We sell laboratory equipment from a catalogue to analytical labs and colleges. Their staff load chromatograph samplers by hand, and they ask for a bench workstation: a six-axis collaborative robot arm with a vial gripper and its own vial store.

1. We expect to sell 150 a year. It sits in the middle to upper price range: cost matters, but accuracy and safety come first.
2. It handles 2 ml autosampler vials, 12 × 32 mm, and stores at least 40 within the arm's reach.
3. Customers will fit other tools, so the flange must follow ISO 9409-1-50-4-M6 and carry 3 kg. Reach is at least 550 mm.
4. It returns to a taught place within ±0.1 mm.
5. It must work standing loose on a bench, with the tool moving at 200 mm/s or more. Where the customer lets us fix it down, we want 1.2 m/s at full reach.
6. It takes up no more than 700 mm of bench width and 750 mm of depth, with controls and plugs but without loose cords. Two people lift it: 55 kg at most. There is no room for a separate cabinet.
7. It runs on 230 V through a standard IEC inlet and draws about 250 W at usual work. It needs Ethernet, and ready and start signals for the chromatograph.
8. Lab air is 15 to 35 °C. Water or detergent spilled or wiped over it must not reach drives or electrics.
9. No cable may hang along the arm, where it catches glassware.
10. Stop functions follow category 3, PL d. One stop button stands where the operator wants it. The arm holds its load when power fails, and a trapped hand can be freed without the arm dropping.
11. A technician with hand tools can change any joint's drive as one unit, and reach the electrics while the robot stands on its bench.

## Design

**What 3 kg at arm's length asks for**

I take link lengths of 270, 256 and 98 mm, a reach of 624 mm. The payload alone loads the shoulder with 3 × 9.81 × 0.624 = 18 N m. With the links' own weight I estimate 57 N m at J2, 27 at J3 and 7 at J4. Those masses still have to be weighed.

±0.1 mm at 624 mm is 0.009° at the shoulder, so lost motion in the gearing decides the type of drive. Standing loose, the arm must also not tip its own foot.

**Choices that settle the layout**

| Choice | At the brief's limits | Result |
|---|---|---|
| Planetary gears, 3 arcmin backlash | 0.00087 × 624 = 0.54 mm at the tool | out |
| Strain wave gears | practically no backlash | taken |
| One large joint size for all six axes | about 1.3 kg more at each wrist axis: +22 N m, so 79 N m at J2 against 62 rated | out |
| Two joint sizes, three of each | 57 N m at J2 | taken |
| 400 mm square foot of the same weight | holds 71 N m against 57 | too little left for braking |
| 600 mm square foot | holds 103 N m against 57 | taken |

The 103 N m is 32 kg × 9.81 × 0.27 m for the pedestal, plus 16 kg × 9.81 × 0.115 m for arm and load, which stand behind the front feet. The box is 200 mm high and holds supplies, controllers and switchgear.

J2, J3 and J4 are parallel, J5 is square to J4, and J6 is square to J5. All three wrist axes can then use the same T-shaped housing.

**Two drives, built as cartridges**

| Axis | Holds, estimated | Rated / peak | Brake at the joint | Speed |
|---|---|---|---|---|
| J1 | acceleration only | 62 / 157 N m | 120 N m | 144°/s |
| J2 | 57 N m | 62 / 157 N m | 120 N m | 144°/s |
| J3 | 27 N m | 62 / 157 N m | 120 N m | 180°/s |
| J4 | 7 N m | 16 / 37 N m | 25 N m | 224°/s |
| J5, J6 | less than J4 | 16 / 37 N m | 25 N m | 224°/s |

The large motor gives 0.75 N m. Through 120:1 that is 90 N m before losses, of which I count on 62. The small one gives 0.25 N m through 100:1, 25 N m before losses, and I count on 16.

The output runs in one crossed roller bearing. A 157 N m moment on its 60 mm roller circle makes 2 × 157 / 0.060 = 5.2 kN, against a static rating of 21 kN.

Motor, gear, bearing, brake, encoders and board form one cartridge. It slides in from the lid's end and is screwed through a lip in the housing. A ring on the output, read to 18 bits, resolves 360° / 262 144, or 0.015 mm at full reach.

**One coupling at every joint**

Each output flange enters a socket in the next link. A radial pin clocks it, and ten M3 screws (eight in the wrist) hold it. At 157 N m of bending the most loaded large-joint screw carries 2 × 157 / (10 × 0.039) = 805 N, or 160 MPa in shear; even class 8.8 yields only at about 370.

A rubber lip on a PTFE wear ring covers these screws and has to keep water out. The ring is slit, so it can be fitted after the screws.

**Pieces and how they are made**

At 150 robots a year, hollow castings come from sand moulds and most round drive pieces from bar or tube. Only the lids repay an injection mould.

| Pieces | Material | Process |
|---|---|---|
| Base, housings, upper arm, elbow, forearm | aluminium A356 | sand cast, machined, painted |
| Output flanges, rotor shafts, cable tubes | aluminium 7075-T6 | turned |
| Motor housings, spacers, rear flanges, tool flange | aluminium 6061-T6 | turned |
| Bearing caps, mounting disc | aluminium 6061-T6 | laser cut, drilled |
| Bracket, fingers, mounting plate, heat spreaders, drawer keepers, vent hoods | aluminium 6061-T6 | milled |
| Lids | PC-ABS | injection moulded |
| Bezels, gap rings, cable grips | NBR | pressed in moulds |
| Wear rings | PTFE | turned, slit |
| Clamp bars | stainless steel 304 | laser cut |
| Circuit boards | FR4 | etched, machine placed |
| Pedestal shell | steel DC01 | laser cut, folded, coated |
| Tray, drawer | galvanised steel | laser cut, folded |
| Frame | S235 | sawn or laser cut, drilled, welded |
| Vial rack | acetal | milled |

The castings' 4 mm walls follow from pouring, not from load. In the Ø96 upper arm tube 157 N m makes 157 000 / 25 500 = 6 MPa, where A356-T6 yields at about 165.

Gear sets, bearings, motors, brakes, encoder rings, supplies, switchgear and gripper are bought.

**Holding vials**

The rack has 50 pockets, Ø12.3 and 16 mm deep, at 18 mm pitch. Two pins of different thickness let it go on one way only. Its farthest pocket is 447 mm from the base axis. The gripper closes with 15 to 50 N on grooved fingers.

**Wires through turning joints**

A 3.6 mm power pair and a 2.6 mm signal lead run side by side through J1 to J5. Together they take 6.2 mm of the 7 mm left inside the wrist's lined cable tube. They lie untwisted at each axis's zero, with a service loop for the twist. Only the signal lead goes on through J6 to the tool.

**Stopping, and letting go**

A stop button opens two channels. The controller halts the arm, and after 0.5 s contactors and a relay cut bridges and brakes whatever the controller does. Logic stays on, so turn counts and grip survive.

One stop button is on the rear panel and another in a corded box. To free a hand, a key switch releases one chosen axis, whose shorted motor windings slow its fall.

**Assembly and service**

1. Build and run in each cartridge on the bench, then screw it into its housing.
2. Weld the frame; add mounting plate, tray, drawer, shell, disc and base.
3. Join the links from the base out to the tool flange, each at its zero, passing the harness on and closing every coupling with its rings.
4. Plug in the boards; fit bezels and lids, then bracket, gripper and vial rack.

To change a drive, the technician parts the coupling, takes the far plug off the harness, then the output flange and the lid, and draws the cartridge out. The electrics slide out of the back on a drawer, by about 290 mm to its stop. Terminal block and braking shunt then still lie some 100 mm inside the opening, within a hand's reach.

**Check against the brief**

- Cost: not costed; a priced parts list has to come before release.
- Vials: met, 50.
- Payload of 3 kg: J2 has 62 N m against an estimated 57. To be tested: the margin is thin, and a tilted wrist or a load centred beyond the flange eats into it. How far out 3 kg may sit has to be worked out from the weighed masses.
- Flange standard: met, with the pilot to 31.5 H7, the rim to 63 h8 and the pin hole to 6 H7. A fine general tolerance, ±0.15 mm on the pilot, would let one tool jam and the next sit loose. Reach: met, 624 mm.
- ±0.1 mm: to be tested.
- 1.2 m/s fixed down: 2.51 rad/s × 0.624 m = 1.57 m/s by rating; to be tested under load. Bolts from under the bench enter four anchors beside the feet.
- 200 mm/s standing loose: limited to 250 mm/s; to be tested with the ballast named below.
- Size: met, 604 × 652 mm over screw heads and the stop box's plug, and 678 mm wide with the stop box beside the pedestal. The mains plug has about 145 mm behind the panel.
- Mass: estimated at 46 kg, plus a battery and ballast; to be weighed. The box ends 2 mm above the bench, so it needs grips for the two people who lift it.
- 230 V inlet, Ethernet and signals: met, with a C14 inlet and two M12 sockets. 250 W: an estimate, to be measured.
- Air at 35 °C and spills: to be tested. Bare vent slots in the rear panel would be open to a splash. Fan and air inlet each have a hood, bedded in silicone, that opens downward and ends 10 mm below the slots. Its mouth of 82 × 22 mm, 1804 mm², is no tighter than the slots' 1765 mm², and the two hoods leave 56 mm for the key switch between them. The test at 35 °C must run with both. Acetone would attack the PC-ABS lids and NBR seals.
- Cables: met along the arm. A short lead at the gripper and two cables at the base stay outside.
- Category 3, PL d: to be tested. The circuits are laid out for it; firmware and certification remain. The safety controller is to stop the arm above 140 N at the tool; the force on a hand has to be measured against ISO/TS 15066, at both speed limits.
- Movable stop button: met, as far as its cord reaches, drawn about 1.3 m long.
- Holding without power: met at the joints, 120 N m against 57 and 25 against 7. Whether the gripper keeps hold of a vial without power is to be tested; if not, it needs a spring or a brake.
- Freeing a hand: to be tested with power on, where J2 should sink at about 7°/s with 3 kg. Missed in a power cut, since the brake release needs its supply. A battery in the drawer must feed it and the boards it works through; its size has to be worked out.
- Service: met for the electrics. Changing a drive is to be tested, as a harness plug must come off and go on again.

Three limits remain, and the first is still open. A large brake can stop the arm with 120 N m, more than the loose pedestal's 103, so the motors ramp a normal stop first; in a power cut they can't, and the 250 mm/s limit has to keep the feet from lifting far. At that speed arm and load carry at most 16 × 0.25² / 2 = 0.5 J, which against the 103 − 57 = 46 N m left at full reach lifts the rear feet by about 6 mm. The arm's sag before the brakes close adds to that, so a power cut has to be tested at full reach and with the arm upright. To keep the feet down at full reach, the pedestal needs ballast over the rear ones: at least (120 − 103) / (9.81 × 0.54) = 3.2 kg, and more for friction in the gear. With the arm upright, a stop also pushes sideways at the shoulder, 0.35 m above the bench, and tips the pedestal harder. So the test has to set the ballast, within the 9 kg that the 55 kg limit leaves for ballast, battery and grips. The battery can be part of it. No axis has a hard stop; the controller limits its range, but a fault there could turn an axis on until its harness tears. So the safety controller watches the ranges too, from both channels' figures, and stops the arm if an axis leaves its own. And the vial gripper safely holds only 0.3 kg: the 3 kg apply at the flange.

**Open points**

The model that follows still lacks the battery for the brake release, the ballast and the grips, and that holds up its sale.

design.py (build123d, millimetres) builds the pieces and their assembly, and ends with product, the parts list, where each made piece names the folder of its shop programs. Its other words: bodies: what moves as one, the first standing still; joins: how the copies of a body hold; joints: a tree, each at 0 in the pose drawn; couples: gears, screws, belts and cables; cables: drawn only; order: each copy with the way it comes from, and how far; show: about six seconds of the product at work; beside: lies by the product; prop: only held or worked on; yearly: how many are made in a year; spec: the ratings, loads, sizes and flows of such a product; drives: what moves each axis; tools: tool points with their payload; unit: two parts of one bought reducer or screw; tolerances: datums, sizes and fits that matter, by piece. Part 1 of 4:

FILE: design.py
"""Six-axis laboratory cobot with a vial gripper, on a box pedestal."""

import math
from types import SimpleNamespace as Sizes

from build123d import *


# Link lengths
SHOULDER_HEIGHT = 140  # foot to J2
UPPER_ARM = 270  # J2 to J3
FOREARM = 256  # J3 to J4
FOREARM_OFFSET = 55.5  # J3's coupling to the forearm's axis

HEADING = 140  # of the J2 axis, from +x
LEAN = -1.5  # upper arm, from upright
DROP = 23.5  # forearm, below level
TOOL_HEADING = 40  # bracket, from +x

# Screws: clearance hole, cap head, countersunk head, pitch
CLEAR = {3: 3.4, 4: 4.5, 5: 5.5, 6: 6.6, 8: 9}
HEAD = {3: 5.5, 4: 7, 5: 8.5, 6: 10}
SUNK_HEAD = {3: 6.72, 5: 11.2, 6: 13.44}
PITCH = {3: 0.5, 4: 0.7, 5: 0.8, 6: 1, 8: 1.25}
BREAK = 0.3  # chamfer on turned edges
FIT = 0.04  # play of a pilot, off the shaft
GEAR_FIT = 0.01  # loosest state of the transition fits that centre a gear set; three lie between its splines, 0.015 off centre in all
GLUE = 0.02  # play of a bonded hub
PRESS = 0.02  # seats of pins are reamed this much under size
SNUG = 0.01  # interference of the thin bearings on their journals and in the front seat; the rear seat has as much play
DRILL_POINT = 118

# Coupling between a plug and a link's socket; z = 0 is its ring of screws and the link lies below
LINK_SHOULDER = -4
SOCKET_FLOOR = -4.5
SPIGOT_END = 4.5
FRONT = 5  # where the next housing or tube begins
SLOT_W, SLOT_FLOOR = 3.1, -2
CLOCK_PIN_D, CLOCK_PIN_L = 3, 8
PLUG_WALL = 7
WEAR_T, WEAR_COLLAR, SCARF_W, SCARF_TURN = 1.2, 1.5, 0.5, 45  # of a wear ring
SINK = 0.2  # the screws' heads lie this far under the spigot's crown
LIP_ROOT, LIP_TIP, LIP_SQUEEZE = 1.4, 0.9, 0.7  # of a gap ring
RECESS_FLOOR = 2  # the output flange's screws bear here

# Both sizes of joint
SLANT = 8  # of the lids
WALL = 4  # castings
CAST_FILLET = 2.5
STOCK = 2  # machining allowance on castings
LID_T, LID_DRAFT, LID_BOSS, LID_ROOT = 2, 12, 8.5, 0.5
BEZEL_SQUEEZE = 0.9  # between rim and lid
PILOT, FLANGE_PILOT = 3, 1.5  # height of the pilots that centre a gear set, and of the rear flange's
BEARING_W = 4
CAP_T, CAP_LAP, CAP_NIP, CAP_SCREWS = 2.5, 0.9, 0.15, (0, 120, 240)  # a cap clamps the front bearing's outer ring on its shoulder
WASHER_H, WASHER_W, WASHER_T, WASHER_PRESS = 1.5, 1.1, 0.35, 0.2  # the wave washer behind the rear bearing
RING_EDGE, RING_PLAY = 1.5, 0.1  # a retaining ring on the shaft's nose shuts in wave generator and front bearing
MAGNET_OVER = 1  # beyond each face of the stator
BOLTS, BOLT_TURN = 12, 15  # through each drive; every third one holds the cartridge together
FLANGE_SCREWS = (60, 180, 300)
NOTCH_W = 22  # cable way past the motor
FLAT = 0.7  # depth of the driving flats
BRAKE_BASE, BRAKE_HUB, BRAKE_FLOAT, BRAKE_PILOT_H = 1.5, 4, 0.4, 1.2
TUBE_HEAD, LINER_T, TUBE_PLAY = 2, 0.5, 0.08  # cable tube and its liner; it runs unloaded in its greased bush
POST_R, POST_H, POST_TURN = 22, 3, 45  # the drive board stands on the brake's four posts
COLLAR_D, COLLAR_H, COLLARS = 4.2, 1.2, 2  # the first posts' collars locate the board, and take knocks on the lid
STANDOFFS = (10, 5, 5, 10)  # on each post; the long ones lie under the lid's high side
LID_GRIP = 4.6  # a lid screw's head above its standoff
MOTOR_RING_D, MOTOR_RING_GAP = 37, 2.2  # encoder ring with the rotor's 20 poles, and its distance from the board
OUTPUT_RING_D, OUTPUT_RING_GAP, OUTPUT_TRACKS = 29, 1.3, (26.08, 18.88)  # nonius ring with 32 and 31 pole pairs
SHIM = 0.6  # under the output ring; it is chosen so that the ring's gap, gauged from the posts, holds within 0.05
BOARD_D, BOARD_T, BOARD_HOLE, BOARD_FLAT, BOARD_SCREW = 62, 1.6, 14, 23, 3.2
# In the large joints the bridge lies on a tongue of the board; a pad, a spreader and a filler take its heat to the housing
TONGUE_D, TONGUE = 84, [(-29, -10), (-23, -45), (34, -45), (BOARD_FLAT, -12)]
SPREADER_TURN, SPREADER_ARC, SPREADER_BORE, SPREADER_GRIP = 265, 44, 65, 7.5
GAP_PAD_T, GAP_PAD_SQUEEZE = 1.5, 0.3
# Keyed, latched plugs on a drive board: their places; a harness plug's mouth and each half of its pins from its middle
PLUGS = {"centre": (-24, 0), "branch": (11.8, 0), "brake": (6.6, 14.8), "thermistor": (14.9, 22.3)}
PLUG_MOUTH, PLUG_HALF = 4.2, 4
PAIR_D, SIGNAL_D = 3.6, 2.6  # the harness: a power pair of 4 x 0.5 mm2, two cores a pole, and a four-core signal lead
# A bar on two spacers squeezes a rubber grip round both, where they turn down into the cable tube
CLAMP_X, CLAMP_SCREWS, CLAMP_H, CLAMP_W, CLAMP_T, SPACER_D, SPACER_HOLE = -10.5, 17, 5, 7, 1.5, 5.6, 4.2
GRIP_L, GRIP_T, GRIP_KEY, GRIP_Y, GRIP_Z, GRIP_SQUEEZE, GRIP_TIGHT = 11, 4, 3, 2.8, 2.5, 0.6, 0.3
TIE_W, TIE_T, TIE_WEB, TIE_H = 2.5, 0.9, 3, 2.3  # a tie holds a lead this high over a board
TIE_SLOT, TIE_AHEAD = (3.8, 1.4), 6.2  # on the tool board its two slots lie this far ahead of the plug
TIE_X, TIE_Y, TIE_BARB = 20, 3.7, 0.4  # on a drive board its loop slips over a barbed finger from the flat edge


def stations(s):
    """Adds the heights along a joint's axis that follow from its sizes."""
    s.room = s.od - 2 * WALL
    s.throat = s.socket - 6
    s.ring1 = s.cup0 - PILOT
    s.spline0 = s.cup0 + s.cup_depth
    s.spline1 = s.spline0 + s.spline_w
    s.groove0 = s.spline0 + RING_EDGE
    s.groove1 = s.groove0 + s.ring_t + RING_PLAY
    s.seat0 = s.spline1 + PILOT
    s.web0 = s.seat0 + CAP_NIP
    s.seat1 = s.seat0 + BEARING_W
    s.web1 = s.seat1 + 1
    s.stack0 = s.seat1 + 0.5 + s.winding
    s.stack1 = s.stack0 + s.stack
    s.flange0 = s.stack1 + s.winding + 1
    s.case1 = s.flange0 + FLANGE_PILOT
    s.brake0 = s.case1 + 2.5
    s.washer1 = s.brake0 - 0.5
    s.rear1 = s.washer1 - WASHER_H
    s.rear0 = s.rear1 - BEARING_W
    s.brake1 = s.brake0 + s.brake_h
    s.board0 = s.brake1 + POST_H
    s.board1 = s.board0 + BOARD_T
    s.tube1 = s.board0 - MOTOR_RING_GAP
    s.tube_end = s.tube1 - SHIM
    s.cap1 = s.board0 - OUTPUT_RING_GAP
    s.hub0 = s.brake0 + BRAKE_HUB + BRAKE_FLOAT
    s.shaft1 = s.tube1 - 3
    s.lid_r = s.od / 2 - s.lid_h - 1
    s.shaft_end = s.journal - 1
    s.ring_seat = s.shaft_end - 1.6
    s.brake_pilot = s.bearing + 3
    s.cap_circle = s.bearing + 9
    s.stator_seat = s.stator + 0.05
    return s


# J1 to J3. The first line is the outside
LARGE = stations(Sizes(
    od=96, branch_d=95, branch_z=57, branch_x=61, rim=109, lid_h=9, blend=7,
    branch_room=82, spigot=87, socket=78, radial=10, lip0=9, lip1=13, lip_bore=66, drive_d=85,
    bolt=4, bolt_circle=75, mount_screw=55, cartridge_screw=45, cartridge_head=19, cup0=26, rollers=60, roller=4, pilot=68, pilot_band=0.02,
    out_circle=48, out_n=8, out_bolt=5, out_screw=14, out_pin=(5, 12), cup_pin=(4, 10), recess=58, tube_seat=20, seat_band=0.013, tube=18, tube_bore=15, bush_l=8, seal_d=30, seal_w=4,
    ratio=120, pitch_d=63.5, cup_depth=22, spline_w=10, cup_boss=40, cup_boss_h=5, cup_circle=30, cup_n=8, cup_bolt=5, cup_screw=12,
    journal=25, bearing=32, stator=70, stack=10, winding=5, rim_w=2, gap_d=51, rotor_bore=40, groove_d=22.9, ring_t=1.2, ring_w=2.4, waves=4,
    flange_circle=77, spreader_screws=(SPREADER_TURN - SPREADER_ARC / 4, SPREADER_TURN + SPREADER_ARC / 4), brake_d=64, brake_h=10, way=41,
    motor_plug=(15, -29.5), motor_turn=-45, motor_pitch=3.5, motor_mouth=14, motor_reach=24))

# J4 to J6. The first line is the outside
SMALL = stations(Sizes(
    od=74, branch_d=73, branch_z=49, branch_x=49, rim=92, lid_h=7, blend=6,
    branch_room=63, spigot=65, socket=57, radial=8, lip0=8.5, lip1=12, lip_bore=47, drive_d=62,
    bolt=3, bolt_circle=54, mount_screw=40, cartridge_screw=35, cartridge_head=15.5, cup0=23, rollers=41, roller=3, pilot=48, pilot_band=0.018,
    out_circle=31, out_n=8, out_bolt=3, out_screw=12, out_pin=(3, 8), cup_pin=(3, 8), recess=40, tube_seat=11, seat_band=0.011, tube=10, tube_bore=8, bush_l=6, seal_d=22, seal_w=3,
    ratio=100, pitch_d=43.2, cup_depth=14, spline_w=6.5, cup_boss=27, cup_boss_h=4, cup_circle=19, cup_n=6, cup_bolt=4, cup_screw=10,
    journal=17, bearing=23, stator=50, stack=8, winding=4, rim_w=1.6, gap_d=35, rotor_bore=26, groove_d=15.2, ring_t=1, ring_w=1.7, waves=3,
    flange_circle=56, spreader_screws=(), brake_d=50, brake_h=9.5, way=31,
    motor_plug=(0, -16.3), motor_turn=0, motor_pitch=4, motor_mouth=4.2, motor_reach=6))

# Base
FOOT_D, FOOT_H = 128, 30
FLARE_MID, FLARE_TOP = (52.5, 47), 68
BASE_H = SHOULDER_HEIGHT - LARGE.branch_z
BASE_ROOM = 92
FOOT_CIRCLE, SCALLOP_D, SCALLOP_FLOOR = 110, 12, 28
FOOT_DOWEL_D, FOOT_DOWEL_L = 5, 12
GLAND_Z, GLAND_SEAT, GLAND_SPOT = 10, 63, 18
EARTH_Z, EARTH_TURN = 72, 125

# Upper arm, elbow and forearm
ARM_SPAN = UPPER_ARM - 2 * LARGE.branch_x
ELBOW_END, ELBOW_END_D = 90, 79
# Elbow sections: inner point (x, z), outer point (x, z), half width, wall
ELBOW_ROWS = [((47.5, -LINK_SHOULDER), (-47.5, -LINK_SHOULDER), 47.5, 11.5), ((48, 7), (-45, 24), 47.5, 10.5), ((50.5, 9.5), (-34, 49), 47, 6),
              ((54.5, 12), (-12, 73), 46, 4.5), ((61, 13.5), (20, 89.5), 44, 5), ((73, 15), (56, 95), 41.5, 8), ((90, 16), (90, 95), 39.5, 7.5)]
ELBOW_BORE, ELBOW_SPIGOT_L = 68, 16
ELBOW_SCREW_X, ELBOW_SCREW_R = 82, 39
FOREARM_SPAN = FOREARM - SMALL.branch_x - ELBOW_END
FOREARM_CREASE = 50  # the taper's length
FOREARM_PIN_TURN, FOREARM_PIN_Z, FOREARM_PIN_OUT, FOREARM_GROOVE_L = 45, 4, 1.5, 6.5  # it clocks the forearm in the elbow
SEAM_W, SEAM_DEPTH, ARM_SEAM = 1, 0.3, 28

# Tool flange: ISO 9409-1-50-4-M6
TOOL_FACE = -40
TOOL_OD, TOOL_STEP, TOOL_CIRCLE, TOOL_PILOT, TOOL_PILOT_DEPTH, TOOL_PIN = 63, 6.5, 50, 31.5, 6.5, 6
TOOL_LEDGE, TOOL_WELL_D, TOOL_WELL_FLOOR = -14, 34, -30
TOOL_BOARD_D, TOOL_BOARD_FLAT, TOOL_BOARD_R, TOOL_BOARD_SCREWS = 49, 11, 20.5, (0, 90, 180)
TOOL_PLUGS = {"harness": (-1.6, 6), "socket": (1, -7), "button": (-7.5, -7)}  # on the tool board
TOOL_TIE = (TOOL_PLUGS["harness"][0] - TIE_AHEAD, TOOL_PLUGS["harness"][1])
TOOL_SIDE_Z, TOOL_SIDE_SEAT, TOOL_SPOT = -22, 35.5, 14
SOCKET_TURN, BUTTON_TURN = 270, 225
SIDE_THREAD, SIDE_PITCH = 8, 0.75

# Bracket and gripper
BRACKET_D, BRACKET_H, BRACKET_REACH, BRACKET_PLATE_T, BRACKET_BLEND, BRACKET_TIP = 88, 29, 127, 7, 8, 2.5
BRACKET_POCKET_D, BRACKET_FLOOR, BRACKET_PILOT_H, PIN_SHANK = 72, 9, 4, 6
GRIPPER_W, GRIPPER_T, GRIPPER_H = 55, 29, 90
GRIPPER_X, GRIPPER_Y, GRIPPER_TOP, GRIPPER_HOLES = 88, -4, -11, 20
JAW_L, JAW_W, JAW_H, JAW_SCREWS = 20, 12, 7, (9.5, 16)
FINGER_GAP, FINGER_T, FINGER_W, FINGER_L, FINGER_FOOT = 24, 5, 8, 25, 4
GROOVE_R, GROOVE_DEPTH, GROOVE_L = 5, 1, 12  # its edges centre a vial's cap
JAW_OPEN, JAW_CLOSE = 2, 11
PINION_D = 7

# Pedestal
BOX, BOX_H, SHELL_T, SKIRT_GAP = 600, 200, 1.5, 2
BASE_Y = -155
DISC_D, DISC_T, DISC_CIRCLE = 188, 6, 160
CABLE_HOLE_X, CABLE_HOLE_D = -114, 30
BASE_CABLE, EARTH_WIRE, BASE_CABLE_AT, EARTH_WIRE_AT = 7, 3.5, (5, 0), (-2, 6)  # and where they pass the grommet's membrane
SIDE_SCREW_Y, SIDE_SCREW_Z = 185, 22
PLATE_W, PLATE_L, PLATE_T, PLATE_SCREWS = 184, 200, 15, (70, 85)
TUBE, TUBE_WALL, LEG_AT, RAIL_HOLE, RAIL_ACCESS = 30, 2, 270, 7.5, 16  # frame
PAD, PAD_T, PAD_CORNER = 36, 8, 4
# Beside each foot an M8 anchor ends just over the bench; a bolt from below squeezes the foot and draws the anchor down tight
ANCHOR_AT, ANCHOR_D, ANCHOR_L, ANCHOR_GAP, ANCHOR_PLAY = 35, 18, 23, 1, 0.3
TRAY_Z, TRAY_T, TRAY_RIM = 10, 2, 31
DRAWER_W, DRAWER_FRONT, RUNNER_H, RUNNER_END, PANEL_W, PANEL_TOP = 470, -130, 12, 275, 510, 160
WINDOW_W, WINDOW_TOP = 476, 150  # in the shell's back
PANEL_SCREW_X, PANEL_SCREW_Z = 246, (45, 135)
RAIL_Z = BOX_H - SHELL_T - PLATE_T - TUBE
TRAY_TOP = TRAY_Z + TRAY_T
DECK = TRAY_TOP + RUNNER_H
INSIDE = BOX / 2 - SHELL_T
PANEL_Y = BOX / 2 + TRAY_T
# Units screwed to the drawer: length, width, height, centre, screw pitch along and across, thread and its depth
UNITS = {"Motor supply": (225, 124, 41, (70, 170), 150, 50, 4, 4), "Control supply": (129, 97, 30, (-155, 190), 105, 77, 3, 2),
         "Controller": (200, 130, 50, (-120, 30), 170, 100, 4, 5), "Braking shunt": (94, 41, 35, (-67, -85), 80, 0, 4, 5),
         "Safety controller": (70, 130, 40, (20, 25), 50, 110, 4, 5)}
# Units on its TS 35 x 7.5 rail (EN 60715): length, width, height, y
CONTACTOR = (70, 45, 70)
RAIL_UNITS = {"Safety relay": (100, 23, 95, 75), "Contactor": (*CONTACTOR, 40), "Second contactor": (*CONTACTOR, -6), "Circuit breaker": (80, 13, 80, -36),
              "Terminal block": (70, 64, 45, -76)}
DIN_X, DIN_Y, DIN_L, DIN_W, DIN_H, DIN_SCREWS = 110, -13, 226, 35, 7.5, 210
CLIP_AT, CLIP_REACH = (205, -115), 11.5  # the base cable's clip
# Two keepers on the tray hold the drawer down, and its stop screws meet their lips
KEEPER_Y, KEEPER_L, KEEPER_W, KEEPER_LIP, KEEPER_LIP_T, KEEPER_PLAY, KEEPER_SCREWS = 190, 40, 14, 13.5, 6, 0.5, 24
KEEPER_X, KEEPER_H, DRAWER_STOP = DRAWER_W / 2 + KEEPER_PLAY, RUNNER_H + KEEPER_PLAY + KEEPER_LIP_T, (223, -120)
HANDLE_Z, HANDLE_L, HANDLE_H, HANDLE_D = 45, 96, 35, 8
TRAY_STUD, SHELL_STUD = (-230, -200), (-180, 90)  # earth studs in the tray's floor (x, y) and the shell's left side (y, z)
CLINCH = {3: (4.2, 6.3, 1.5), 4: (5.4, 7.9, 2)}  # self-clinching nuts: hole, body, height
# On the rear panel: x and z
INLET_AT, FAN_AT, VENTS_AT, PE_AT = (190, 100), (80, 100), (-62, 100), (150, 55)
STOP_AT, RESET_AT, RELEASE_AT, SELECTOR_AT = (-195, 115), (-147, 115), (8, 128), (8, 85)
REMOTE_AT, NETWORK_AT, SIGNAL_AT, SOCKET_HOLE = (-205, 65), (-165, 65), (-125, 65), 16.2
INLET_CUT, INLET_CORNER, INLET_SCREWS = (27.5, 47.5), 1, 40  # IEC 60320 C14 with switch and fuse
STOP_HOLE, FAN, FAN_T, FAN_SCREWS = 22.3, 80, 25, 71.5
VENT_W, VENT_L, VENT_PITCH, VENTS = 4, 56, 8, 8
# A hood over each group of slots clears the fan's screw heads. Its middle lies HOOD_RISE above the slots'; its screws have a pitch, and a height over its middle
HOOD_W, HOOD_H, HOOD_DEPTH, HOOD_WALL, HOOD_BAR, HOOD_CORNER, HOOD_RISE, HOOD_SCREWS = 86, 88, 24, 2, 9.5, 4, 6, (60, 39)
# The operator's stop box stands on the bench at the pedestal's left; its cord reaches round to the back
STOP_BOX_AT, STOP_BOX, STOP_BOX_H, STOP_CORD, STOP_CORD_Z, STOP_GLAND_L, STOP_PLUG_L = (-342, -20), 68, 53, 5, 13.5, 24, 50

# Vial rack
RACK_W, RACK_L, RACK_H, RACK_CORNER, RACK_AT = 100, 190, 22, 3, (152, 170)
POCKET_D, POCKET_DEPTH, POCKET_PITCH, POCKETS = 12.3, 16, 18, (5, 10)
# Two tapered pins close their holes in the deck; the thick one can't enter the thin one's slot, so the rack goes on one way only
THICK_PIN, THIN_PIN, THICK_PIN_AT, THIN_PIN_AT = 6, 4, (-9, -72), (-9, 72)
RACK_PIN_H, RACK_PIN_TAPER, RACK_PIN_TIP, RACK_PIN_SHANK, RACK_PLAY, RACK_SLOT, RACK_HOLE_DEPTH = 8, 4, 1.5, 0.5, 0.1, 2, 9
VIAL_D, VIAL_H, VIAL_CAP_H = 11.6, 32, 6  # 2 ml autosampler vial
VIALS = [(0, 0), (4, 0), (2, 3), (4, 4), (2, 9), (4, 9)]  # column, row

UP = (Align.CENTER, Align.CENTER, Align.MIN)
DOWN = (Align.CENTER, Align.CENTER, Align.MAX)
FLIP = Rot(180, 0, 0)


# ---------------------------------------------------------------- sketches and patterns

def half_section(points, rounded=()):
    """The sketch of a round piece, from its corners (radius, height); those in rounded get a casting's fillet."""
    with BuildSketch(Plane.XZ) as sketch:
        Polygon(*points, align=None)
        for corner in rounded:
            fillet(sketch.vertices().sort_by_distance(corner)[0], CAST_FILLET)
    return sketch.sketch


def broken(points, size=BREAK):
    """The same corners, with a chamfer on each square outside edge."""
    turn = math.copysign(1, sum(a[0] * b[1] - b[0] * a[1] for a, b in zip(points, points[1:] + points[:1])))
    out = []
    for before, p, after in zip(points[-1:] + points[:-1], points, points[1:] + points[:1]):
        a, b = Vector(*before) - Vector(*p), Vector(*after) - Vector(*p)
        if p[0] > 0 and min(a.length, b.length) > 2.5 * size and turn * b.normalized().cross(a.normalized()).Z > 0.99:
            out += [(p[0] + size * v.X / v.length, p[1] + size * v.Y / v.length) for v in (a, b)]
        else:
            out.append(p)
    return out


def ring_corners(bore, outer, z0, z1):
    return [(bore / 2, z0), (outer / 2, z0), (outer / 2, z1), (bore / 2, z1)]


def around(diameter, angles, z=0):
    """Places on a bolt circle."""
    return [Rot(0, 0, a) * Pos(diameter / 2, 0, z) for a in angles]


def evenly(count, first=0):
    return [first + 360 * k / count for k in range(count)]


def radial(radius, angles, z=0):
    """Places on a cylinder, each with its z pointing outward."""
    return [Rot(0, 0, a) * Pos(radius, 0, z) * Rot(0, 90, 0) for a in angles]


def grid(x, y):
    return sorted({(i * x / 2, j * y / 2) for i in (-1, 1) for j in (-1, 1)})


def drill_depth(thread, depth):
    return depth + 3 * PITCH[thread]


def drilled(d, depth):
    """A drill's hole below z = 0, with its point."""
    with BuildPart() as hole:
        revolve(half_section([(0, 0), (d / 2, 0), (d / 2, -depth), (0, -depth - d / 2 / math.tan(math.radians(DRILL_POINT / 2)))]), Axis.Z)
    return hole.part


def tapped(thread, depth):
    """A blind thread below z = 0, with its deeper core hole."""
    with BuildPart() as hole:
        Cylinder(thread / 2, depth, align=DOWN)
        add(drilled(thread - PITCH[thread], drill_depth(thread, depth)))
    return hole.part


def turned(corners, rounded=()):
    with BuildPart() as piece:
        revolve(half_section(corners, rounded), Axis.Z)
    return piece.part


# ---------------------------------------------------------------- couplings

def port(s):
    """The coupling at the end of a housing's branch."""
    return Pos(s.branch_x, 0, s.branch_z) * Rot(0, 90, 0) * Rot(0, 0, 180)


def lid_plane(s):
    return Pos(0, 0, s.rim) * Rot(0, -SLANT, 0)


def coupling_angles(s):
    return evenly(s.radial, 180 / s.radial)


def socket_corners(s):
    """A link's end, from its shoulder over the spigot to the socket's floor."""
    return [(s.spigot / 2, LINK_SHOULDER), (s.spigot / 2, SPIGOT_END - BREAK), (s.spigot / 2 - BREAK, SPIGOT_END),
            (s.socket / 2 + 0.5, SPIGOT_END), (s.socket / 2, SPIGOT_END - 0.5), (s.socket / 2, SOCKET_FLOOR)]


def socket_cut(s):
    """What is cut from a link's end to leave its spigot and socket."""
    far = s.od / 2 + 3
    return turned([(far, LINK_SHOULDER), *socket_corners(s), (0, SOCKET_FLOOR), (0, 9), (far, 9)])


def socket_holes(s):
    """The countersunk holes and the clocking slot of a socket."""
    with BuildPart() as holes:
        with Locations(*radial(s.spigot / 2 - SINK, coupling_angles(s))):
            add(turned([(0, SINK + 1), (SUNK_HEAD[3] / 2 + SINK + 1, SINK + 1), (CLEAR[3] / 2, (CLEAR[3] - SUNK_HEAD[3]) / 2), (CLEAR[3] / 2, -5.5), (0, -5.5)]))
        with Locations(((s.spigot + s.socket) / 4, 0, SLOT_FLOOR)):
            Box(6, SLOT_W, 8, align=UP)
    return holes.part


def plug_holes(s, wall):
    """The threads and the pin hole through a plug's wall."""
    with BuildPart() as holes:
        with Locations(*radial(s.socket / 2, coupling_angles(s))):
            Cylinder(3 / 2, wall + 0.5, align=DOWN)
        with Locations(*radial(s.socket / 2, [0])):
            Cylinder((CLOCK_PIN_D - PRESS) / 2, wall + 0.5, align=DOWN)
    return holes.part


def plug_corners(s):
    """A tube's end, from its bore over the plug to the outside."""
    return [(s.socket / 2 - PLUG_WALL, SOCKET_FLOOR), ((s.socket - FIT) / 2, SOCKET_FLOOR), ((s.socket - FIT) / 2, FRONT), (s.od / 2, FRONT)]


def gap_ring_corners(s):
    """Its back clings to the housing's face; its lip, drawn free, slides on the wear ring."""
    bore, outer = s.spigot / 2 + 0.15, (s.branch_d - 0.5) / 2
    return [(bore, FRONT), (bore, FRONT / 2), (outer - LIP_ROOT, FRONT / 2), (outer - LIP_TIP, -LIP_SQUEEZE), (outer, -LIP_SQUEEZE), (outer, FRONT)]


def wear_ring_corners(s):
    """A thin angle of PTFE; the gap ring's lip lies round its collar and keeps it shut."""
    bore, outer = s.spigot / 2 + 0.05, (s.branch_d - 0.5) / 2
    collar = outer - LIP_ROOT
    return [(bore, 0), (bore, -WEAR_T), (outer - WEAR_T, -WEAR_T), (outer - WEAR_T, LINK_SHOULDER), (outer, LINK_SHOULDER), (outer, 0),
            (collar, 0), (collar, WEAR_COLLAR), (collar - WEAR_T, WEAR_COLLAR), (collar - WEAR_T, 0)]


def scarf_y(s):
    return s.spigot / 2 * math.sin(math.radians(SCARF_TURN))


def wear_ring(s):
    """It is slit aslant, and opens like a piston ring to go round the spigot."""
    with BuildPart() as ring:
        revolve(half_section(wear_ring_corners(s)), Axis.Z)
        with Locations((0, scarf_y(s), 0)):
            Box(s.od, SCARF_W, 20, align=(Align.MIN, Align.MIN, Align.CENTER), mode=Mode.SUBTRACT)
    return ring.part


# ---------------------------------------------------------------- the made pieces of a joint

def bolt_angles(cartridge=None):
    """All bolts through a drive, those that hold the cartridge together, or those that mount it."""
    return [a for k, a in enumerate(evenly(BOLTS, BOLT_TURN)) if cartridge in (None, k % 3 == 1)]


DRIVE_PIN_OUT, DRIVE_PIN_HOLE = 3, 3.1  # a pin in the bearing lets the cartridge into its housing one way only


def drive_pin_at(s):
    return Pos(s.bolt_circle / 2, 0, s.lip1)


def output_pin_at(s):
    """A dowel clocks the output flange on the bearing, and backs the grip of its screws."""
    return Pos(s.out_circle / 2, 0, s.lip0)


def cup_pins_at(s):
    """Two dowels between the flexspline's screws."""
    return around(s.cup_circle, evenly(2, 180 / s.cup_n), s.cup0)


def housing_skin(s):
    """Barrel and branch with their blend, longer than the finished housing."""
    with BuildPart() as skin:
        with Locations((0, 0, -20)):
            Cylinder(s.od / 2, s.rim + 50, align=UP)
        with BuildSketch(Plane(origin=(0, 0, s.branch_z), x_dir=(0, 0, 1), z_dir=(1, 0, 0))):
            Circle(s.branch_d / 2)
        extrude(amount=s.branch_x + 8)
        fillet([e for e in skin.edges() if e.geom_type not in (GeomType.CIRCLE, GeomType.LINE)], s.blend)
    return skin.part


def housing_room(s, lip_bore, beyond):
    """The cored inside of a housing; it runs on past each of the three mouths."""
    ledge, neck = s.lip1 + 1.5, SOCKET_FLOOR - 3
    with BuildPart() as room:
        revolve(half_section([(0, -beyond), (lip_bore / 2, -beyond), (lip_bore / 2, ledge), (s.room / 2, ledge),
                              (s.room / 2, s.rim + beyond), (0, s.rim + beyond)], [(s.room / 2, ledge)]), Axis.Z)
        with Locations(port(s)):
            add(turned([(0, -s.branch_x), (s.branch_room / 2, -s.branch_x), (s.branch_room / 2, neck - 3), (s.throat / 2, neck),
                        (s.throat / 2, beyond), (0, beyond)], [(s.branch_room / 2, neck - 3)]))
    return room.part


def housing(s):
    seat = s.drive_d / 2 + 0.5
    with BuildPart() as part:
        add(housing_skin(s))
        split(bisect_by=Plane.XY.offset(FRONT), keep=Keep.TOP)
        split(bisect_by=Plane(lid_plane(s)), keep=Keep.BOTTOM)
        add(housing_room(s, s.lip_bore - 2 * STOCK, 20), mode=Mode.SUBTRACT)
        # the lip that the drive is screwed to
        revolve(half_section([(0, 0), (s.room / 2, 0), (s.room / 2, s.lip0), (s.lip_bore / 2, s.lip0), (s.lip_bore / 2, s.lip1),
                              (seat, s.lip1), (seat, s.lip1 + 4), (0, s.lip1 + 4)]), Axis.Z, mode=Mode.SUBTRACT)
        with Locations(*around(s.bolt_circle, bolt_angles(False), s.lip0)):
            Hole(CLEAR[s.bolt] / 2, 5)
        with Locations(drive_pin_at(s)):
            Hole(DRIVE_PIN_HOLE / 2, s.lip1 - s.lip0)
        with Locations(port(s)):
            add(socket_cut(s), mode=Mode.SUBTRACT)
            add(socket_holes(s), mode=Mode.SUBTRACT)
    return part.part


def output_flange_corners(s):
    plug, neck, head, floor = (s.socket - FIT) / 2, s.lip_bore / 2 - 1, s.tube_seat / 2 + 1.5, s.lip0 - TUBE_HEAD - LINER_T - 0.1
    return broken([(s.recess / 2, SOCKET_FLOOR), (plug, SOCKET_FLOOR), (plug, SPIGOT_END), (neck, SPIGOT_END), (neck, s.lip0), (head, s.lip0),
                   (head, floor), (s.tube_seat / 2, floor), (s.tube_seat / 2, RECESS_FLOOR), (s.recess / 2, RECESS_FLOOR)])


def output_angles(s):
    return evenly(s.out_n, 180 / s.out_n)


def output_flange(s):
    with BuildPart() as part:
        revolve(half_section(output_flange_corners(s)), Axis.Z)
        with Locations(*around(s.out_circle, output_angles(s))):
            Hole(CLEAR[s.out_bolt] / 2)
        with Locations(output_pin_at(s)):
            Hole((s.out_pin[0] + PRESS) / 2)
        add(plug_holes(s, (s.socket - s.recess) / 2), mode=Mode.SUBTRACT)
    return part.part


def cable_tube_corners(s):
    """It is pressed into the bearing, and centres the flexspline behind it and the output flange before it."""
    head, seat, pilot, tube = s.tube_seat / 2 + 1.5 - FIT / 2, (s.tube_seat + PRESS) / 2, (s.tube_seat - GEAR_FIT) / 2, (s.tube - TUBE_PLAY) / 2
    step = s.cup0 + s.cup_boss_h
    return broken([(s.tube_bore / 2, s.lip0 - TUBE_HEAD), (head, s.lip0 - TUBE_HEAD), (head, s.lip0), (seat, s.lip0), (seat, s.cup0 - 1.5), (pilot, s.cup0 - 0.5),
                   (pilot, step), (tube, step + 2), (tube, s.tube_end), (s.tube_bore / 2, s.tube_end)])


def spacer_corners(s):
    return broken(ring_corners(s.pilot, s.drive_d, s.ring1, s.spline0))


def gear_spacer(s):
    with BuildPart() as part:
        revolve(half_section(spacer_corners(s)), Axis.Z)
        with Locations(*around(s.bolt_circle, bolt_angles())):
            Hole(CLEAR[s.bolt] / 2)
    return part.part


def trough(s):
    """Inner radius, outer radius and floor of the room for the windings' front end."""
    return s.gap_d / 2 + 1.1, s.stator / 2 - s.rim_w / 2, s.stack0 - s.winding - 1


def motor_housing_corners(s):
    """The front bearing's seat and the gear's pilot open to the same side, and are bored together."""
    winding, seat, shoulder = trough(s)[1], (s.bearing - SNUG) / 2, s.bearing / 2 - 1
    return broken([(s.pilot / 2, s.spline1), (s.drive_d / 2, s.spline1), (s.drive_d / 2, s.case1), (s.stator_seat / 2, s.case1),
                   (s.stator_seat / 2, s.stack0), (winding, s.stack0), (winding, s.web1), (shoulder, s.web1), (shoulder, s.seat1),
                   (seat, s.seat1), (seat, s.web0), (s.pilot / 2, s.web0)])


def bolt_thread(s):
    """Depth of the threads that the long bolts end in."""
    return max(s.lip0 + s.mount_screw, s.cartridge_head + s.cartridge_screw) - s.spline1 + 1.5


FLANGE_THREAD = 7.5


def flange_screws(s, z=0):
    """Those of the brake, and of the heat spreader."""
    return around(s.flange_circle, FLANGE_SCREWS + s.spreader_screws, z)


def motor_housing(s):
    inner, outer, floor = trough(s)
    with BuildPart() as part:
        revolve(half_section(motor_housing_corners(s)), Axis.Z)
        revolve(half_section(ring_corners(2 * inner, 2 * outer, floor, s.web1)), Axis.Z, mode=Mode.SUBTRACT)
        with Locations(*[at * FLIP for at in around(s.bolt_circle, bolt_angles(), s.spline1)]):
            add(tapped(s.bolt, bolt_thread(s)), mode=Mode.SUBTRACT)
        with Locations(*around(s.cap_circle, CAP_SCREWS)):
            Hole(3 / 2, s.rim)
        with Locations(*flange_screws(s, s.case1)):
            add(tapped(3, FLANGE_THREAD), mode=Mode.SUBTRACT)
        with Locations((s.stator / 2, 0, s.stack1 + 0.5)):
            Box(20, NOTCH_W, 10, align=UP, mode=Mode.SUBTRACT)
    return part.part


def cap_sizes(s):
    return s.bearing - 2 * CAP_LAP, s.cap_circle + 10


def bearing_cap(s):
    """z = 0 lies on the bearing's outer ring."""
    bore, outer = cap_sizes(s)
    with BuildPart() as cap:
        Cylinder(outer / 2, CAP_T, align=UP)
        Hole(bore / 2)
        with Locations(*around(s.cap_circle, CAP_SCREWS, CAP_T)):
            CounterSinkHole(CLEAR[3] / 2, SUNK_HEAD[3] / 2, counter_sink_angle=90)
    return cap.part


def rear_flange_corners(s):
    boss, pilot, shoulder = s.bearing / 2 + 3, (s.stator_seat - GEAR_FIT) / 2, s.bearing / 2 - 1.2
    seat, collar, top = (s.bearing + SNUG) / 2, (s.brake_pilot - FIT) / 2, s.brake0 + BRAKE_PILOT_H
    return broken([(seat, s.rear0 - 0.5), (boss, s.rear0 - 0.5), (boss, s.flange0), (pilot, s.flange0), (pilot, s.case1), (s.drive_d / 2, s.case1),
                   (s.drive_d / 2, s.brake0), (collar, s.brake0), (collar, top), (shoulder, top), (shoulder, s.washer1), (seat, s.washer1)])


NOTCH_R = 4.5


def notch_floor(s):
    return s.stator / 2 - 4


def rear_flange(s):
    with BuildPart() as part:
        revolve(half_section(rear_flange_corners(s)), Axis.Z)
        with Locations(*flange_screws(s)):
            Hole(CLEAR[3] / 2, s.rim)
        with BuildSketch():
            with Locations((notch_floor(s) + 15, 0)):
                RectangleRounded(30, NOTCH_W, NOTCH_R)
        extrude(amount=s.rim, mode=Mode.SUBTRACT)
    return part.part


def rotor_shaft_corners(s):
    end, journal, shoulder, seat = (s.shaft_end - FIT) / 2, (s.journal + SNUG) / 2, s.journal / 2 + 1.1, (s.rotor_bore - 0.06) / 2
    bore, bush, magnet0, magnet1 = s.tube / 2 + 0.5, s.tube / 2 + 1, s.stack0 - MAGNET_OVER, s.stack1 + MAGNET_OVER
    nose, ring = (s.shaft_end - GLUE) / 2, (s.ring_seat - GLUE) / 2
    return broken([(bore, s.spline0), (nose, s.spline0), (nose, s.seat0 - 0.9), (journal, s.seat0), (journal, s.seat1), (shoulder, s.seat1), (shoulder, magnet0 - 1.5),
                   (seat + 1.5, magnet0 - 1.5), (seat + 1.5, magnet0), (seat, magnet0), (seat, magnet1), (shoulder, magnet1), (shoulder, s.rear0),
                   (journal, s.rear0), (journal, s.rear1 + 0.5), (end, s.rear1 + 0.5), (end, s.hub0), (ring, s.hub0), (ring, s.shaft1), (bush, s.shaft1),
                   (bush, s.shaft1 - s.bush_l), (bore, s.shaft1 - s.bush_l)])


def shaft_flats(s):
    """From and to along the shaft: under the wave generator, and under the brake disc."""
    return [(s.spline0 - 1, s.spline1), (s.brake0, s.hub0 + 1)]


def rotor_shaft(s):
    with BuildPart() as part:
        revolve(half_section(rotor_shaft_corners(s)), Axis.Z)
        revolve(half_section(ring_corners(s.groove_d, s.journal, s.groove0, s.groove1)), Axis.Z, mode=Mode.SUBTRACT)
        for z0, z1 in shaft_flats(s):
            with Locations((s.shaft_end / 2 - FLAT + 1, 0, z0)):
                Box(2, s.shaft_end, z1 - z0, align=UP, mode=Mode.SUBTRACT)
    return part.part


SPREADER_H = LARGE.board0 - GAP_PAD_T + GAP_PAD_SQUEEZE - LARGE.brake0
SPREADER_HOLES = around(LARGE.flange_circle, [turn - SPREADER_TURN for turn in LARGE.spreader_screws])


def sector(bore, outer):
    """The sketch of the heat spreader's share of a ring, about +x."""
    with BuildSketch() as sketch:
        Circle(outer / 2)
        Circle(bore / 2, mode=Mode.SUBTRACT)
        Polygon((0, 0), *[(at.position.X, at.position.Y) for at in around(2 * outer, (-SPREADER_ARC / 2, SPREADER_ARC / 2))], align=None, mode=Mode.INTERSECT)
    return sketch.sketch


def make_large_heat_spreader():
    with BuildPart() as spreader:
        extrude(sector(SPREADER_BORE, LARGE.drive_d), SPREADER_H)
        with Locations(*[at * Pos(0, 0, SPREADER_H) for at in SPREADER_HOLES]):
            CounterBoreHole(CLEAR[3] / 2, (HEAD[3] + 0.5) / 2, SPREADER_H - SPREADER_GRIP)
    return spreader.part


def make_cable_grip():
    """The harness runs along z. It is drawn free; its key stands in the bar's window."""
    height = CLAMP_H + GRIP_SQUEEZE
    with BuildPart() as grip:
        with BuildSketch():
            Rectangle(GRIP_L, height, align=(Align.CENTER, Align.MIN))
            Rectangle(GRIP_KEY, CLAMP_H + CLAMP_T, align=(Align.CENTER, Align.MIN))
            for x, d in ((-GRIP_Y, PAIR_D), (GRIP_Y, SIGNAL_D)):
                with Locations((x, GRIP_Z)):
                    Circle((d - GRIP_TIGHT) / 2, mode=Mode.SUBTRACT)
        extrude(amount=GRIP_T / 2, both=True)
    return grip.part


CLAMP_HOLES, CLAMP_WINDOW = grid(0, CLAMP_SCREWS), (GRIP_T + 0.2, GRIP_KEY + 0.2)


def make_clamp_bar():
    with BuildPart() as bar:
        with BuildSketch():
            SlotCenterToCenter(CLAMP_SCREWS, CLAMP_W, rotation=90)
            Rectangle(*CLAMP_WINDOW, mode=Mode.SUBTRACT)
            with Locations(*CLAMP_HOLES):
                Circle(CLEAR[3] / 2, mode=Mode.SUBTRACT)
        extrude(amount=CLAMP_T)
    return bar.part


def bezel_corners(s):
    """The rubber ring between rim and lid, with its foot drawn free: it seals the joint and takes knocks."""
    seat = s.lid_h - LID_T
    return [(s.room / 2 - 1, -BEZEL_SQUEEZE), (s.od / 2 - 1, -BEZEL_SQUEEZE), (s.od / 2 - 1, 1), (s.lid_r + 1, s.lid_h - 0.3), (s.lid_r, s.lid_h - 0.3), (s.lid_r, seat),
            (s.lid_r - 1.8, seat), (s.lid_r - 1.8, seat - 1.5)]


def posts(z):
    return around(2 * POST_R, evenly(4, POST_TURN), z)


def standoff_tops(s):
    return [at * Pos(0, 0, length) for at, length in zip(posts(s.board1), STANDOFFS)]


def lid_holes(s):
    sunk = SUNK_HEAD[3] / 2
    with BuildPart() as holes:
        with Locations(*standoff_tops(s)):
            add(turned([(0, 0), (CLEAR[3] / 2, 0), (CLEAR[3] / 2, LID_GRIP - sunk + CLEAR[3] / 2), (sunk + 0.1, LID_GRIP + 0.1), (sunk + 0.2, LID_GRIP + 3), (0, LID_GRIP + 3)]))
    return holes.part


def lid(s):
    with BuildPart() as part:
        with Locations(*standoff_tops(s)):
            Cone(LID_BOSS / 2 - 0.2, LID_BOSS / 2, 7, align=UP)
        split(bisect_by=Plane(lid_plane(s)).offset(s.lid_h - LID_T / 2), keep=Keep.BOTTOM)
        with Locations(lid_plane(s) * Pos(0, 0, s.lid_h - LID_T)):
            Cone(s.lid_r, s.lid_r - LID_T * math.tan(math.radians(LID_DRAFT)), LID_T, align=UP)
        underside = max(part.faces().filter_by(GeomType.PLANE), key=lambda face: len(face.inner_wires()))
        fillet([edge for wire in underside.inner_wires() for edge in wire.edges()], LID_ROOT)
        add(lid_holes(s), mode=Mode.SUBTRACT)
    return part.part


# ---------------------------------------------------------------- the bought pieces of a joint

def roller_track(s):
    return s.rollers / 2, 0.7 * s.roller, (s.lip1 + s.ring1) / 2


def roller_outer_ring(s):
    p, h, c = roller_track(s)
    front, rear, lead = (s.lip_bore - FIT) / 2, (s.pilot - GEAR_FIT) / 2, 0.8
    with BuildPart() as ring:
        revolve(half_section(broken([(p + 0.25, s.lip0 + 1), (front - lead, s.lip0 + 1), (front, s.lip0 + 1 + lead), (front, s.lip1), (s.drive_d / 2, s.lip1), (s.drive_d / 2, s.ring1),
                                     (rear, s.ring1), (rear, s.cup0), (p + 0.25, s.cup0), (p + 0.25, c + h), (p + 0.25 + h, c), (p + 0.25, c - h)])), Axis.Z)
        with Locations(drive_pin_at(s)):
            Cylinder((CLOCK_PIN_D - PRESS) / 2, CLOCK_PIN_L - DRIVE_PIN_OUT, align=UP, mode=Mode.SUBTRACT)
        with Locations(*around(s.bolt_circle, bolt_angles())):
            Hole(CLEAR[s.bolt] / 2)
        with Locations(*around(s.bolt_circle, bolt_angles(True), s.cartridge_head)):
            Cylinder(HEAD[s.bolt] / 2 + 0.2, 10, align=DOWN, mode=Mode.SUBTRACT)
    return ring.part


RING_THREAD = 8


def roller_inner_ring(s):
    p, h, c = roller_track(s)  # the row of crossed rollers is one ridge
    with BuildPart() as ring:
        revolve(half_section(broken([(s.tube_seat / 2, s.lip0), (p - 0.25, s.lip0), (p - 0.25, c - h), (p, c - h), (p + h, c), (p, c + h), (p - 0.25, c + h),
                                     (p - 0.25, s.cup0), (s.tube_seat / 2, s.cup0)])), Axis.Z)
        with Locations(*around(s.out_circle, output_angles(s), s.lip0)):
            Cylinder(s.out_bolt / 2, RING_THREAD, align=UP, mode=Mode.SUBTRACT)
        for places, (d, length) in (([output_pin_at(s)], s.out_pin), (cup_pins_at(s), s.cup_pin)):
            with Locations(*places):
                Cylinder((d - PRESS) / 2, length, mode=Mode.SUBTRACT)
        with Locations(*around(s.cup_circle, evenly(s.cup_n), s.cup0)):
            Cylinder(s.cup_bolt / 2, RING_THREAD, align=DOWN, mode=Mode.SUBTRACT)
    return ring.part


def circular_spline(s):
    bore, pilot = 0.501 * s.pitch_d, (s.pilot - GEAR_FIT) / 2  # the fine teeth are smooth faces
    with BuildPart() as ring:
        revolve(half_section(broken([(bore, s.spline0 - PILOT), (pilot, s.spline0 - PILOT), (pilot, s.spline0), (s.drive_d / 2, s.spline0), (s.drive_d / 2, s.spline1),
                                     (pilot, s.spline1), (pilot, s.spline1 + PILOT), (bore, s.spline1 + PILOT)])), Axis.Z)
        with Locations(*around(s.bolt_circle, bolt_angles())):
            Hole(CLEAR[s.bolt] / 2)
    return ring.part


def flexspline(s):
    r, t, boss = 0.4965 * s.pitch_d, 0.012 * s.pitch_d, s.cup_boss / 2
    floor = s.cup0 + 1
    with BuildPart() as cup:
        revolve(half_section([(s.tube_seat / 2, s.cup0), (boss, s.cup0), (boss, floor), (r - 4 * t, floor), (r - t / 2, floor + 3.5 * t), (r - t / 2, s.spline0 - t),
                              (r, s.spline0), (r, s.spline1), (r - 1.5 * t, s.spline1), (r - 1.5 * t, floor + 4 * t), (r - 4.5 * t, floor + t), (boss, floor + t),
                              (boss, s.cup0 + s.cup_boss_h), (s.tube_seat / 2, s.cup0 + s.cup_boss_h)]), Axis.Z)
        with Locations(*around(s.cup_circle, evenly(s.cup_n))):
            Hole(CLEAR[s.cup_bolt] / 2)
        with Locations(*cup_pins_at(s)):
            Hole((s.cup_pin[0] + PRESS) / 2)
    return cup.part


def d_bore(s):
    """The sketch of a hub's bore, with its flat."""
    with BuildSketch() as bore:
        Circle(s.shaft_end / 2)
        split(bisect_by=Plane.YZ.offset(s.shaft_end / 2 - FLAT + FIT), keep=Keep.BOTTOM)
    return bore.sketch


def wave_generator(s):
    r, mid, ball, hub = 0.475 * s.pitch_d, 0.41 * s.pitch_d, 0.03 * s.pitch_d, s.seal_d / 2 + 2  # its ellipse of a few tenths is round
    nose, top = s.spline0 - s.seal_w - 0.5, s.spline1 - 0.3
    with BuildPart() as plug:
        revolve(half_section([(s.seal_d / 2, nose), (hub, nose), (hub, s.spline0), (r, s.spline0), (r, top), (mid + ball, top), (mid + ball, top - 3), (mid - ball, top - 3),
                              (mid - ball, top), (s.journal / 2 + 1.1, top), (s.journal / 2 + 1.1, s.seat0), (s.journal / 2 + 0.1, s.seat0), (s.journal / 2 + 0.1, top),
                              (0, top), (0, s.groove1), (s.seal_d / 2 - 0.5, s.groove1), (s.seal_d / 2 - 0.5, s.spline0 - 0.5), (s.seal_d / 2, s.spline0 - 0.5)]), Axis.Z)
        extrude(d_bore(s), s.rim, mode=Mode.SUBTRACT)
    return plug.part


def retaining_ring(s):
    return turned(ring_corners(s.groove_d, s.groove_d + 2 * s.ring_w, s.groove0, s.groove0 + s.ring_t))  # its two turns are one ring


def lip_seal(s):
    r, outer, z, w = (s.tube - TUBE_PLAY) / 2, s.seal_d / 2, s.spline0 - 0.5, s.seal_w  # it is sold tight on both seats, and drawn as fitted
    return turned([(outer, z), (outer, z - w), (outer - 0.8, z - w), (outer - 0.8, z - 0.8), (r + 1.3, z - 0.8), (r + 1.3, z - 0.9 * w), (r, z - 0.7 * w), (r + 0.7, z)])


def stator_stack(s):
    with BuildPart() as stack:
        revolve(half_section(broken(ring_corners(s.gap_d, s.stator, s.stack0, s.stack1), 0.2)), Axis.Z)
        with Locations(*around(s.gap_d, evenly(18), s.stack0)):
            Box(2.4, 1.2, s.stack, align=UP, mode=Mode.SUBTRACT)  # slot mouths
    return stack.part


def stator_windings(s):
    inner, outer = s.gap_d / 2 + 1.3, s.stator / 2 - s.rim_w
    with BuildPart() as windings:
        for face, tip in ((s.stack0, s.stack0 - s.winding), (s.stack1, s.stack1 + s.winding)):
            edge = face + 0.75 * (tip - face)
            revolve(half_section([(inner, face), (outer, face), (outer, edge), (outer - 1, tip), (inner + 1, tip), (inner, edge)]), Axis.Z)
    return windings.part


def rotor_magnets(s):
    outer = s.gap_d - 1.2
    with BuildPart() as rotor:
        revolve(half_section(broken(ring_corners(s.rotor_bore, outer, s.stack0 - MAGNET_OVER, s.stack1 + MAGNET_OVER))), Axis.Z)
        with Locations(*around(outer, evenly(20), s.stack0 - MAGNET_OVER)):
            Box(4, 0.5, s.stack + 2 * MAGNET_OVER, align=UP, mode=Mode.SUBTRACT)  # between the magnets
    return rotor.part


def ball_ring(s, outer):
    """One ring of a sealed thin bearing."""
    p, mid = (s.journal + s.bearing) / 4, BEARING_W / 2  # the row of balls is a ridge on the inner ring
    if outer:
        return turned(broken([(p + 0.55, 0), (s.bearing / 2, 0), (s.bearing / 2, BEARING_W), (p + 0.55, BEARING_W), (p + 0.55, mid + 0.7), (p + 0.9, mid), (p + 0.55, mid - 0.7)], 0.2))
    return turned(broken([(s.journal / 2, 0), (p - 0.55, 0), (p - 0.55, mid - 0.9), (p + 0.4, mid - 0.7), (p + 0.85, mid), (p + 0.4, mid + 0.7), (p - 0.55, mid + 0.9),
                          (p - 0.55, BEARING_W), (s.journal / 2, BEARING_W)], 0.2))


def wave_washer(s):
    """A waved strip with a gap; its crests are drawn a little into the shoulder that they press on."""
    d, swing = s.bearing - 0.4 - WASHER_W, (WASHER_H + WASHER_PRESS - WASHER_T) / 2
    with BuildPart() as washer:
        for turn in evenly(12 * s.waves):
            z = s.rear1 + WASHER_T / 2 + swing * (1 - math.cos(math.radians(s.waves * turn)))
            with BuildSketch(Plane(around(d, [turn], z)[0] * Rot(90, 0, 0))):
                Rectangle(WASHER_W, WASHER_T)
        loft()
    return washer.part


def encoder_shim(s):
    return turned(ring_corners(s.tube_bore + 0.2, s.tube - 0.2, s.tube_end, s.tube1))


def make_gap_pad():
    with BuildPart() as pad:
        extrude(sector(SPREADER_BORE, TONGUE_D), GAP_PAD_T)
    return pad.part


def make_gap_filler():
    """It is run in between spreader and housing when the drive has been screwed down."""
    with BuildPart() as filler:
        extrude(sector(LARGE.drive_d, LARGE.room), SPREADER_H)
    return filler.part

def make_clamp_spacer():
    """z = 0 is the board's top; its knurled shank ends short of the underside."""
    shank = SPACER_HOLE / 2 + PRESS
    return turned([(3 / 2, 0.1 - BOARD_T), (shank, 0.1 - BOARD_T), (shank, 0), (SPACER_D / 2, 0), (SPACER_D / 2, CLAMP_H), (3 / 2, CLAMP_H)])


def tube_bush(s):
    return turned(broken(ring_corners(s.tube + 0.02, s.tube + 2 + 2 * PRESS, s.shaft1 - s.bush_l, s.shaft1), 0.2))


def cable_liner(s):
    """Its flared end is shut in between the tube's head and the output flange."""
    outer, flare, head = s.tube_bore / 2, s.tube_seat / 2 + 1, s.lip0 - TUBE_HEAD
    return turned([(outer - LINER_T, head - LINER_T), (flare, head - LINER_T), (flare, head), (outer, head), (outer, s.cap1), (outer - LINER_T, s.cap1)])


POST_THREAD = 6


def brake_body(s):
    """Base plate, armature and magnet body in their can, with the ears and the posts."""
    r, bore, pilot, recess, z = s.brake_d / 2, s.shaft_end / 2 + 3.5, s.brake_pilot / 2, MOTOR_RING_D / 2 + 0.5, s.brake0
    with BuildPart() as body:
        with BuildSketch(Plane.XY.offset(z)):
            with PolarLocations(s.flange_circle / 2 - 3, len(FLANGE_SCREWS), FLANGE_SCREWS[0]):
                SlotOverall(12, 6)
        extrude(amount=BRAKE_BASE)
        revolve(half_section([(pilot, z), (r, z), (r, s.brake1), (recess, s.brake1), (recess, s.brake1 - 3.6), (bore, s.brake1 - 3.6),
                              (bore, z + 3.05), (r - 2, z + 3.05), (r - 2, z + BRAKE_BASE), (pilot, z + BRAKE_BASE)]), Axis.Z)
        with Locations(*posts(s.brake1)):
            Cylinder(2.9, POST_H, align=UP)
        with Locations(*posts(s.board0)[:COLLARS]):
            add(turned([(0, 0), (COLLAR_D / 2, 0), (COLLAR_D / 2, COLLAR_H - BREAK), (COLLAR_D / 2 - BREAK, COLLAR_H), (0, COLLAR_H)]))
        with Locations(*posts(s.board0)):
            Cylinder(3 / 2, 2 * POST_THREAD, mode=Mode.SUBTRACT)
        with Locations(*around(s.flange_circle, FLANGE_SCREWS, z)):
            Hole(CLEAR[3] / 2, BRAKE_BASE)
    return body.part


def brake_disc(s):
    hub, z = s.shaft_end / 2 + 2, s.brake0
    with BuildPart() as disc:
        revolve(half_section([(0, z + 0.2), (hub, z + 0.2), (hub, z + 1.55), (s.brake_d / 2 - 3, z + 1.55), (s.brake_d / 2 - 3, z + 3), (hub, z + 3),
                              (hub, z + BRAKE_HUB), (0, z + BRAKE_HUB)]), Axis.Z)
        extrude(d_bore(s), s.rim, mode=Mode.SUBTRACT)
    return disc.part


def motor_encoder_ring(s):
    """It stands on a shoulder of the shaft, clear of the brake's disc."""
    bore, inner = s.ring_seat / 2, OUTPUT_RING_D / 2 + 0.5
    return turned([(bore, s.hub0), (bore + 3, s.hub0), (bore + 3, s.shaft1 - 0.8), (MOTOR_RING_D / 2, s.shaft1 - 0.8), (MOTOR_RING_D / 2, s.tube1), (inner, s.tube1),
                   (inner, s.shaft1), (bore, s.shaft1)])


def output_encoder_ring(s):
    """A cap that stops on the shim at the tube's end."""
    bore, lip, z = (s.tube - TUBE_PLAY + GLUE) / 2, s.tube_bore / 2 + 0.1, s.shaft1 + 0.5
    return turned([(bore, z), (OUTPUT_RING_D / 2, z), (OUTPUT_RING_D / 2, s.cap1), (lip, s.cap1), (lip, s.tube1), (bore, s.tube1)])


def cable_tie(d):
    """Round a board's web and the lead over it, which runs along x; z = 0 is the board's underside."""
    centre, r = BOARD_T + TIE_H, d / 2
    with BuildPart() as tie:
        with BuildSketch(Plane.YZ):
            for grow, mode in ((TIE_T, Mode.ADD), (0, Mode.SUBTRACT)):
                half = TIE_WEB / 2 + grow
                Polygon((half, -grow), (half, BOARD_T), (r + grow, centre), (-r - grow, centre), (-half, BOARD_T), (-half, -grow), align=None, mode=mode)
                with Locations((0, centre)):
                    Circle(r + grow, mode=mode)
        extrude(amount=TIE_W / 2, both=True)
        with Locations((0, 0, centre + r + TIE_T / 2)):
            Box(4.5, 4.5, 3, align=UP)
    return tie.part


def tie_slots(ties):
    return [(x, y + side * (TIE_WEB + TIE_SLOT[1]) / 2) for x, y in ties for side in (-1, 1)]


# ---------------------------------------------------------------- joint pieces in their two sizes

def make_large_housing():
    return housing(LARGE)


def make_small_housing():
    return housing(SMALL)


def make_large_output_flange():
    return output_flange(LARGE)


def make_small_output_flange():
    return output_flange(SMALL)


def make_large_cable_tube():
    return turned(cable_tube_corners(LARGE))


def make_small_cable_tube():
    return turned(cable_tube_corners(SMALL))


def make_large_gear_spacer():
    return gear_spacer(LARGE)


def make_small_gear_spacer():
    return gear_spacer(SMALL)


def make_large_motor_housing():
    return motor_housing(LARGE)


def make_small_motor_housing():
    return motor_housing(SMALL)


def make_large_bearing_cap():
    return bearing_cap(LARGE)


def make_small_bearing_cap():
    return bearing_cap(SMALL)


def make_large_rear_flange():
    return rear_flange(LARGE)


def make_small_rear_flange():
    return rear_flange(SMALL)


def make_large_rotor_shaft():
    return rotor_shaft(LARGE)


def make_small_rotor_shaft():
    return rotor_shaft(SMALL)


def make_large_bezel():
    return turned(bezel_corners(LARGE))


def make_small_bezel():
    return turned(bezel_corners(SMALL))


def make_large_lid():
    return lid(LARGE)


def make_small_lid():
    return lid(SMALL)


def make_large_gap_ring():
    return turned(gap_ring_corners(LARGE))


def make_small_gap_ring():
    return turned(gap_ring_corners(SMALL))


def make_large_wear_ring():
    return wear_ring(LARGE)


def make_small_wear_ring():
    return wear_ring(SMALL)


CLAMP_SPACERS = [(CLAMP_X + x, y) for x, y in CLAMP_HOLES]
TIE_NOTCH_L, TIE_NOTCH_W = TIE_W + 1.1, TIE_T + 0.1 + 2 * TIE_BARB
TIE_NOTCHES = [(0, 2 * TIE_Y - TIE_WEB), *[(side * (TIE_Y + (TIE_WEB + TIE_NOTCH_W) / 2), TIE_NOTCH_W) for side in (-1, 1)]]  # middle and width


def drive_board(s):
    with BuildPart() as board:
        with BuildSketch():
            Circle(BOARD_D / 2)
            split(bisect_by=Plane.YZ.offset(BOARD_FLAT), keep=Keep.BOTTOM)
            if s is LARGE:
                Polygon(*TONGUE, align=None)
                Circle(TONGUE_D / 2, mode=Mode.INTERSECT)
            Circle(BOARD_HOLE / 2, mode=Mode.SUBTRACT)
            for places, d in ((posts(0)[:COLLARS], COLLAR_D + FIT), (posts(0)[COLLARS:], BOARD_SCREW), (CLAMP_SPACERS, SPACER_HOLE)):
                with Locations(*places):
                    Circle(d / 2, mode=Mode.SUBTRACT)
            for y, width in TIE_NOTCHES:
                with Locations((TIE_X, y)):
                    RectangleRounded(TIE_NOTCH_L, width, 0.5, mode=Mode.SUBTRACT)
                    Rectangle(BOARD_FLAT - TIE_X, width - 2 * TIE_BARB, align=(Align.MIN, Align.CENTER), mode=Mode.SUBTRACT)
        extrude(amount=BOARD_T)
    return board.part


def make_drive_board():
    return drive_board(LARGE)


def make_wrist_drive_board():
    return drive_board(SMALL)


# ---------------------------------------------------------------- base and links

FOOT_SCREWS = evenly(4, 45)
FOOT_DOWELS = (90, 300)  # uneven, so that the base goes on one way only
DOWEL_DEPTH, DOWEL_SLOT = 7, 2
DOWEL_LINE = sum(FOOT_DOWELS) / 2 - 90  # the second hole is a slot along the line between them
GLAND_AT = radial(GLAND_SEAT, [180], GLAND_Z)[0]
EARTH_AT = radial(LARGE.od / 2, [EARTH_TURN], EARTH_Z)[0]


def base_inside():
    return [(LARGE.throat / 2, BASE_H + SOCKET_FLOOR), (LARGE.throat / 2, BASE_H - 8), (LARGE.od / 2 - 7, BASE_H - 14), (BASE_ROOM / 2, FOOT_H), (BASE_ROOM / 2, 0)]
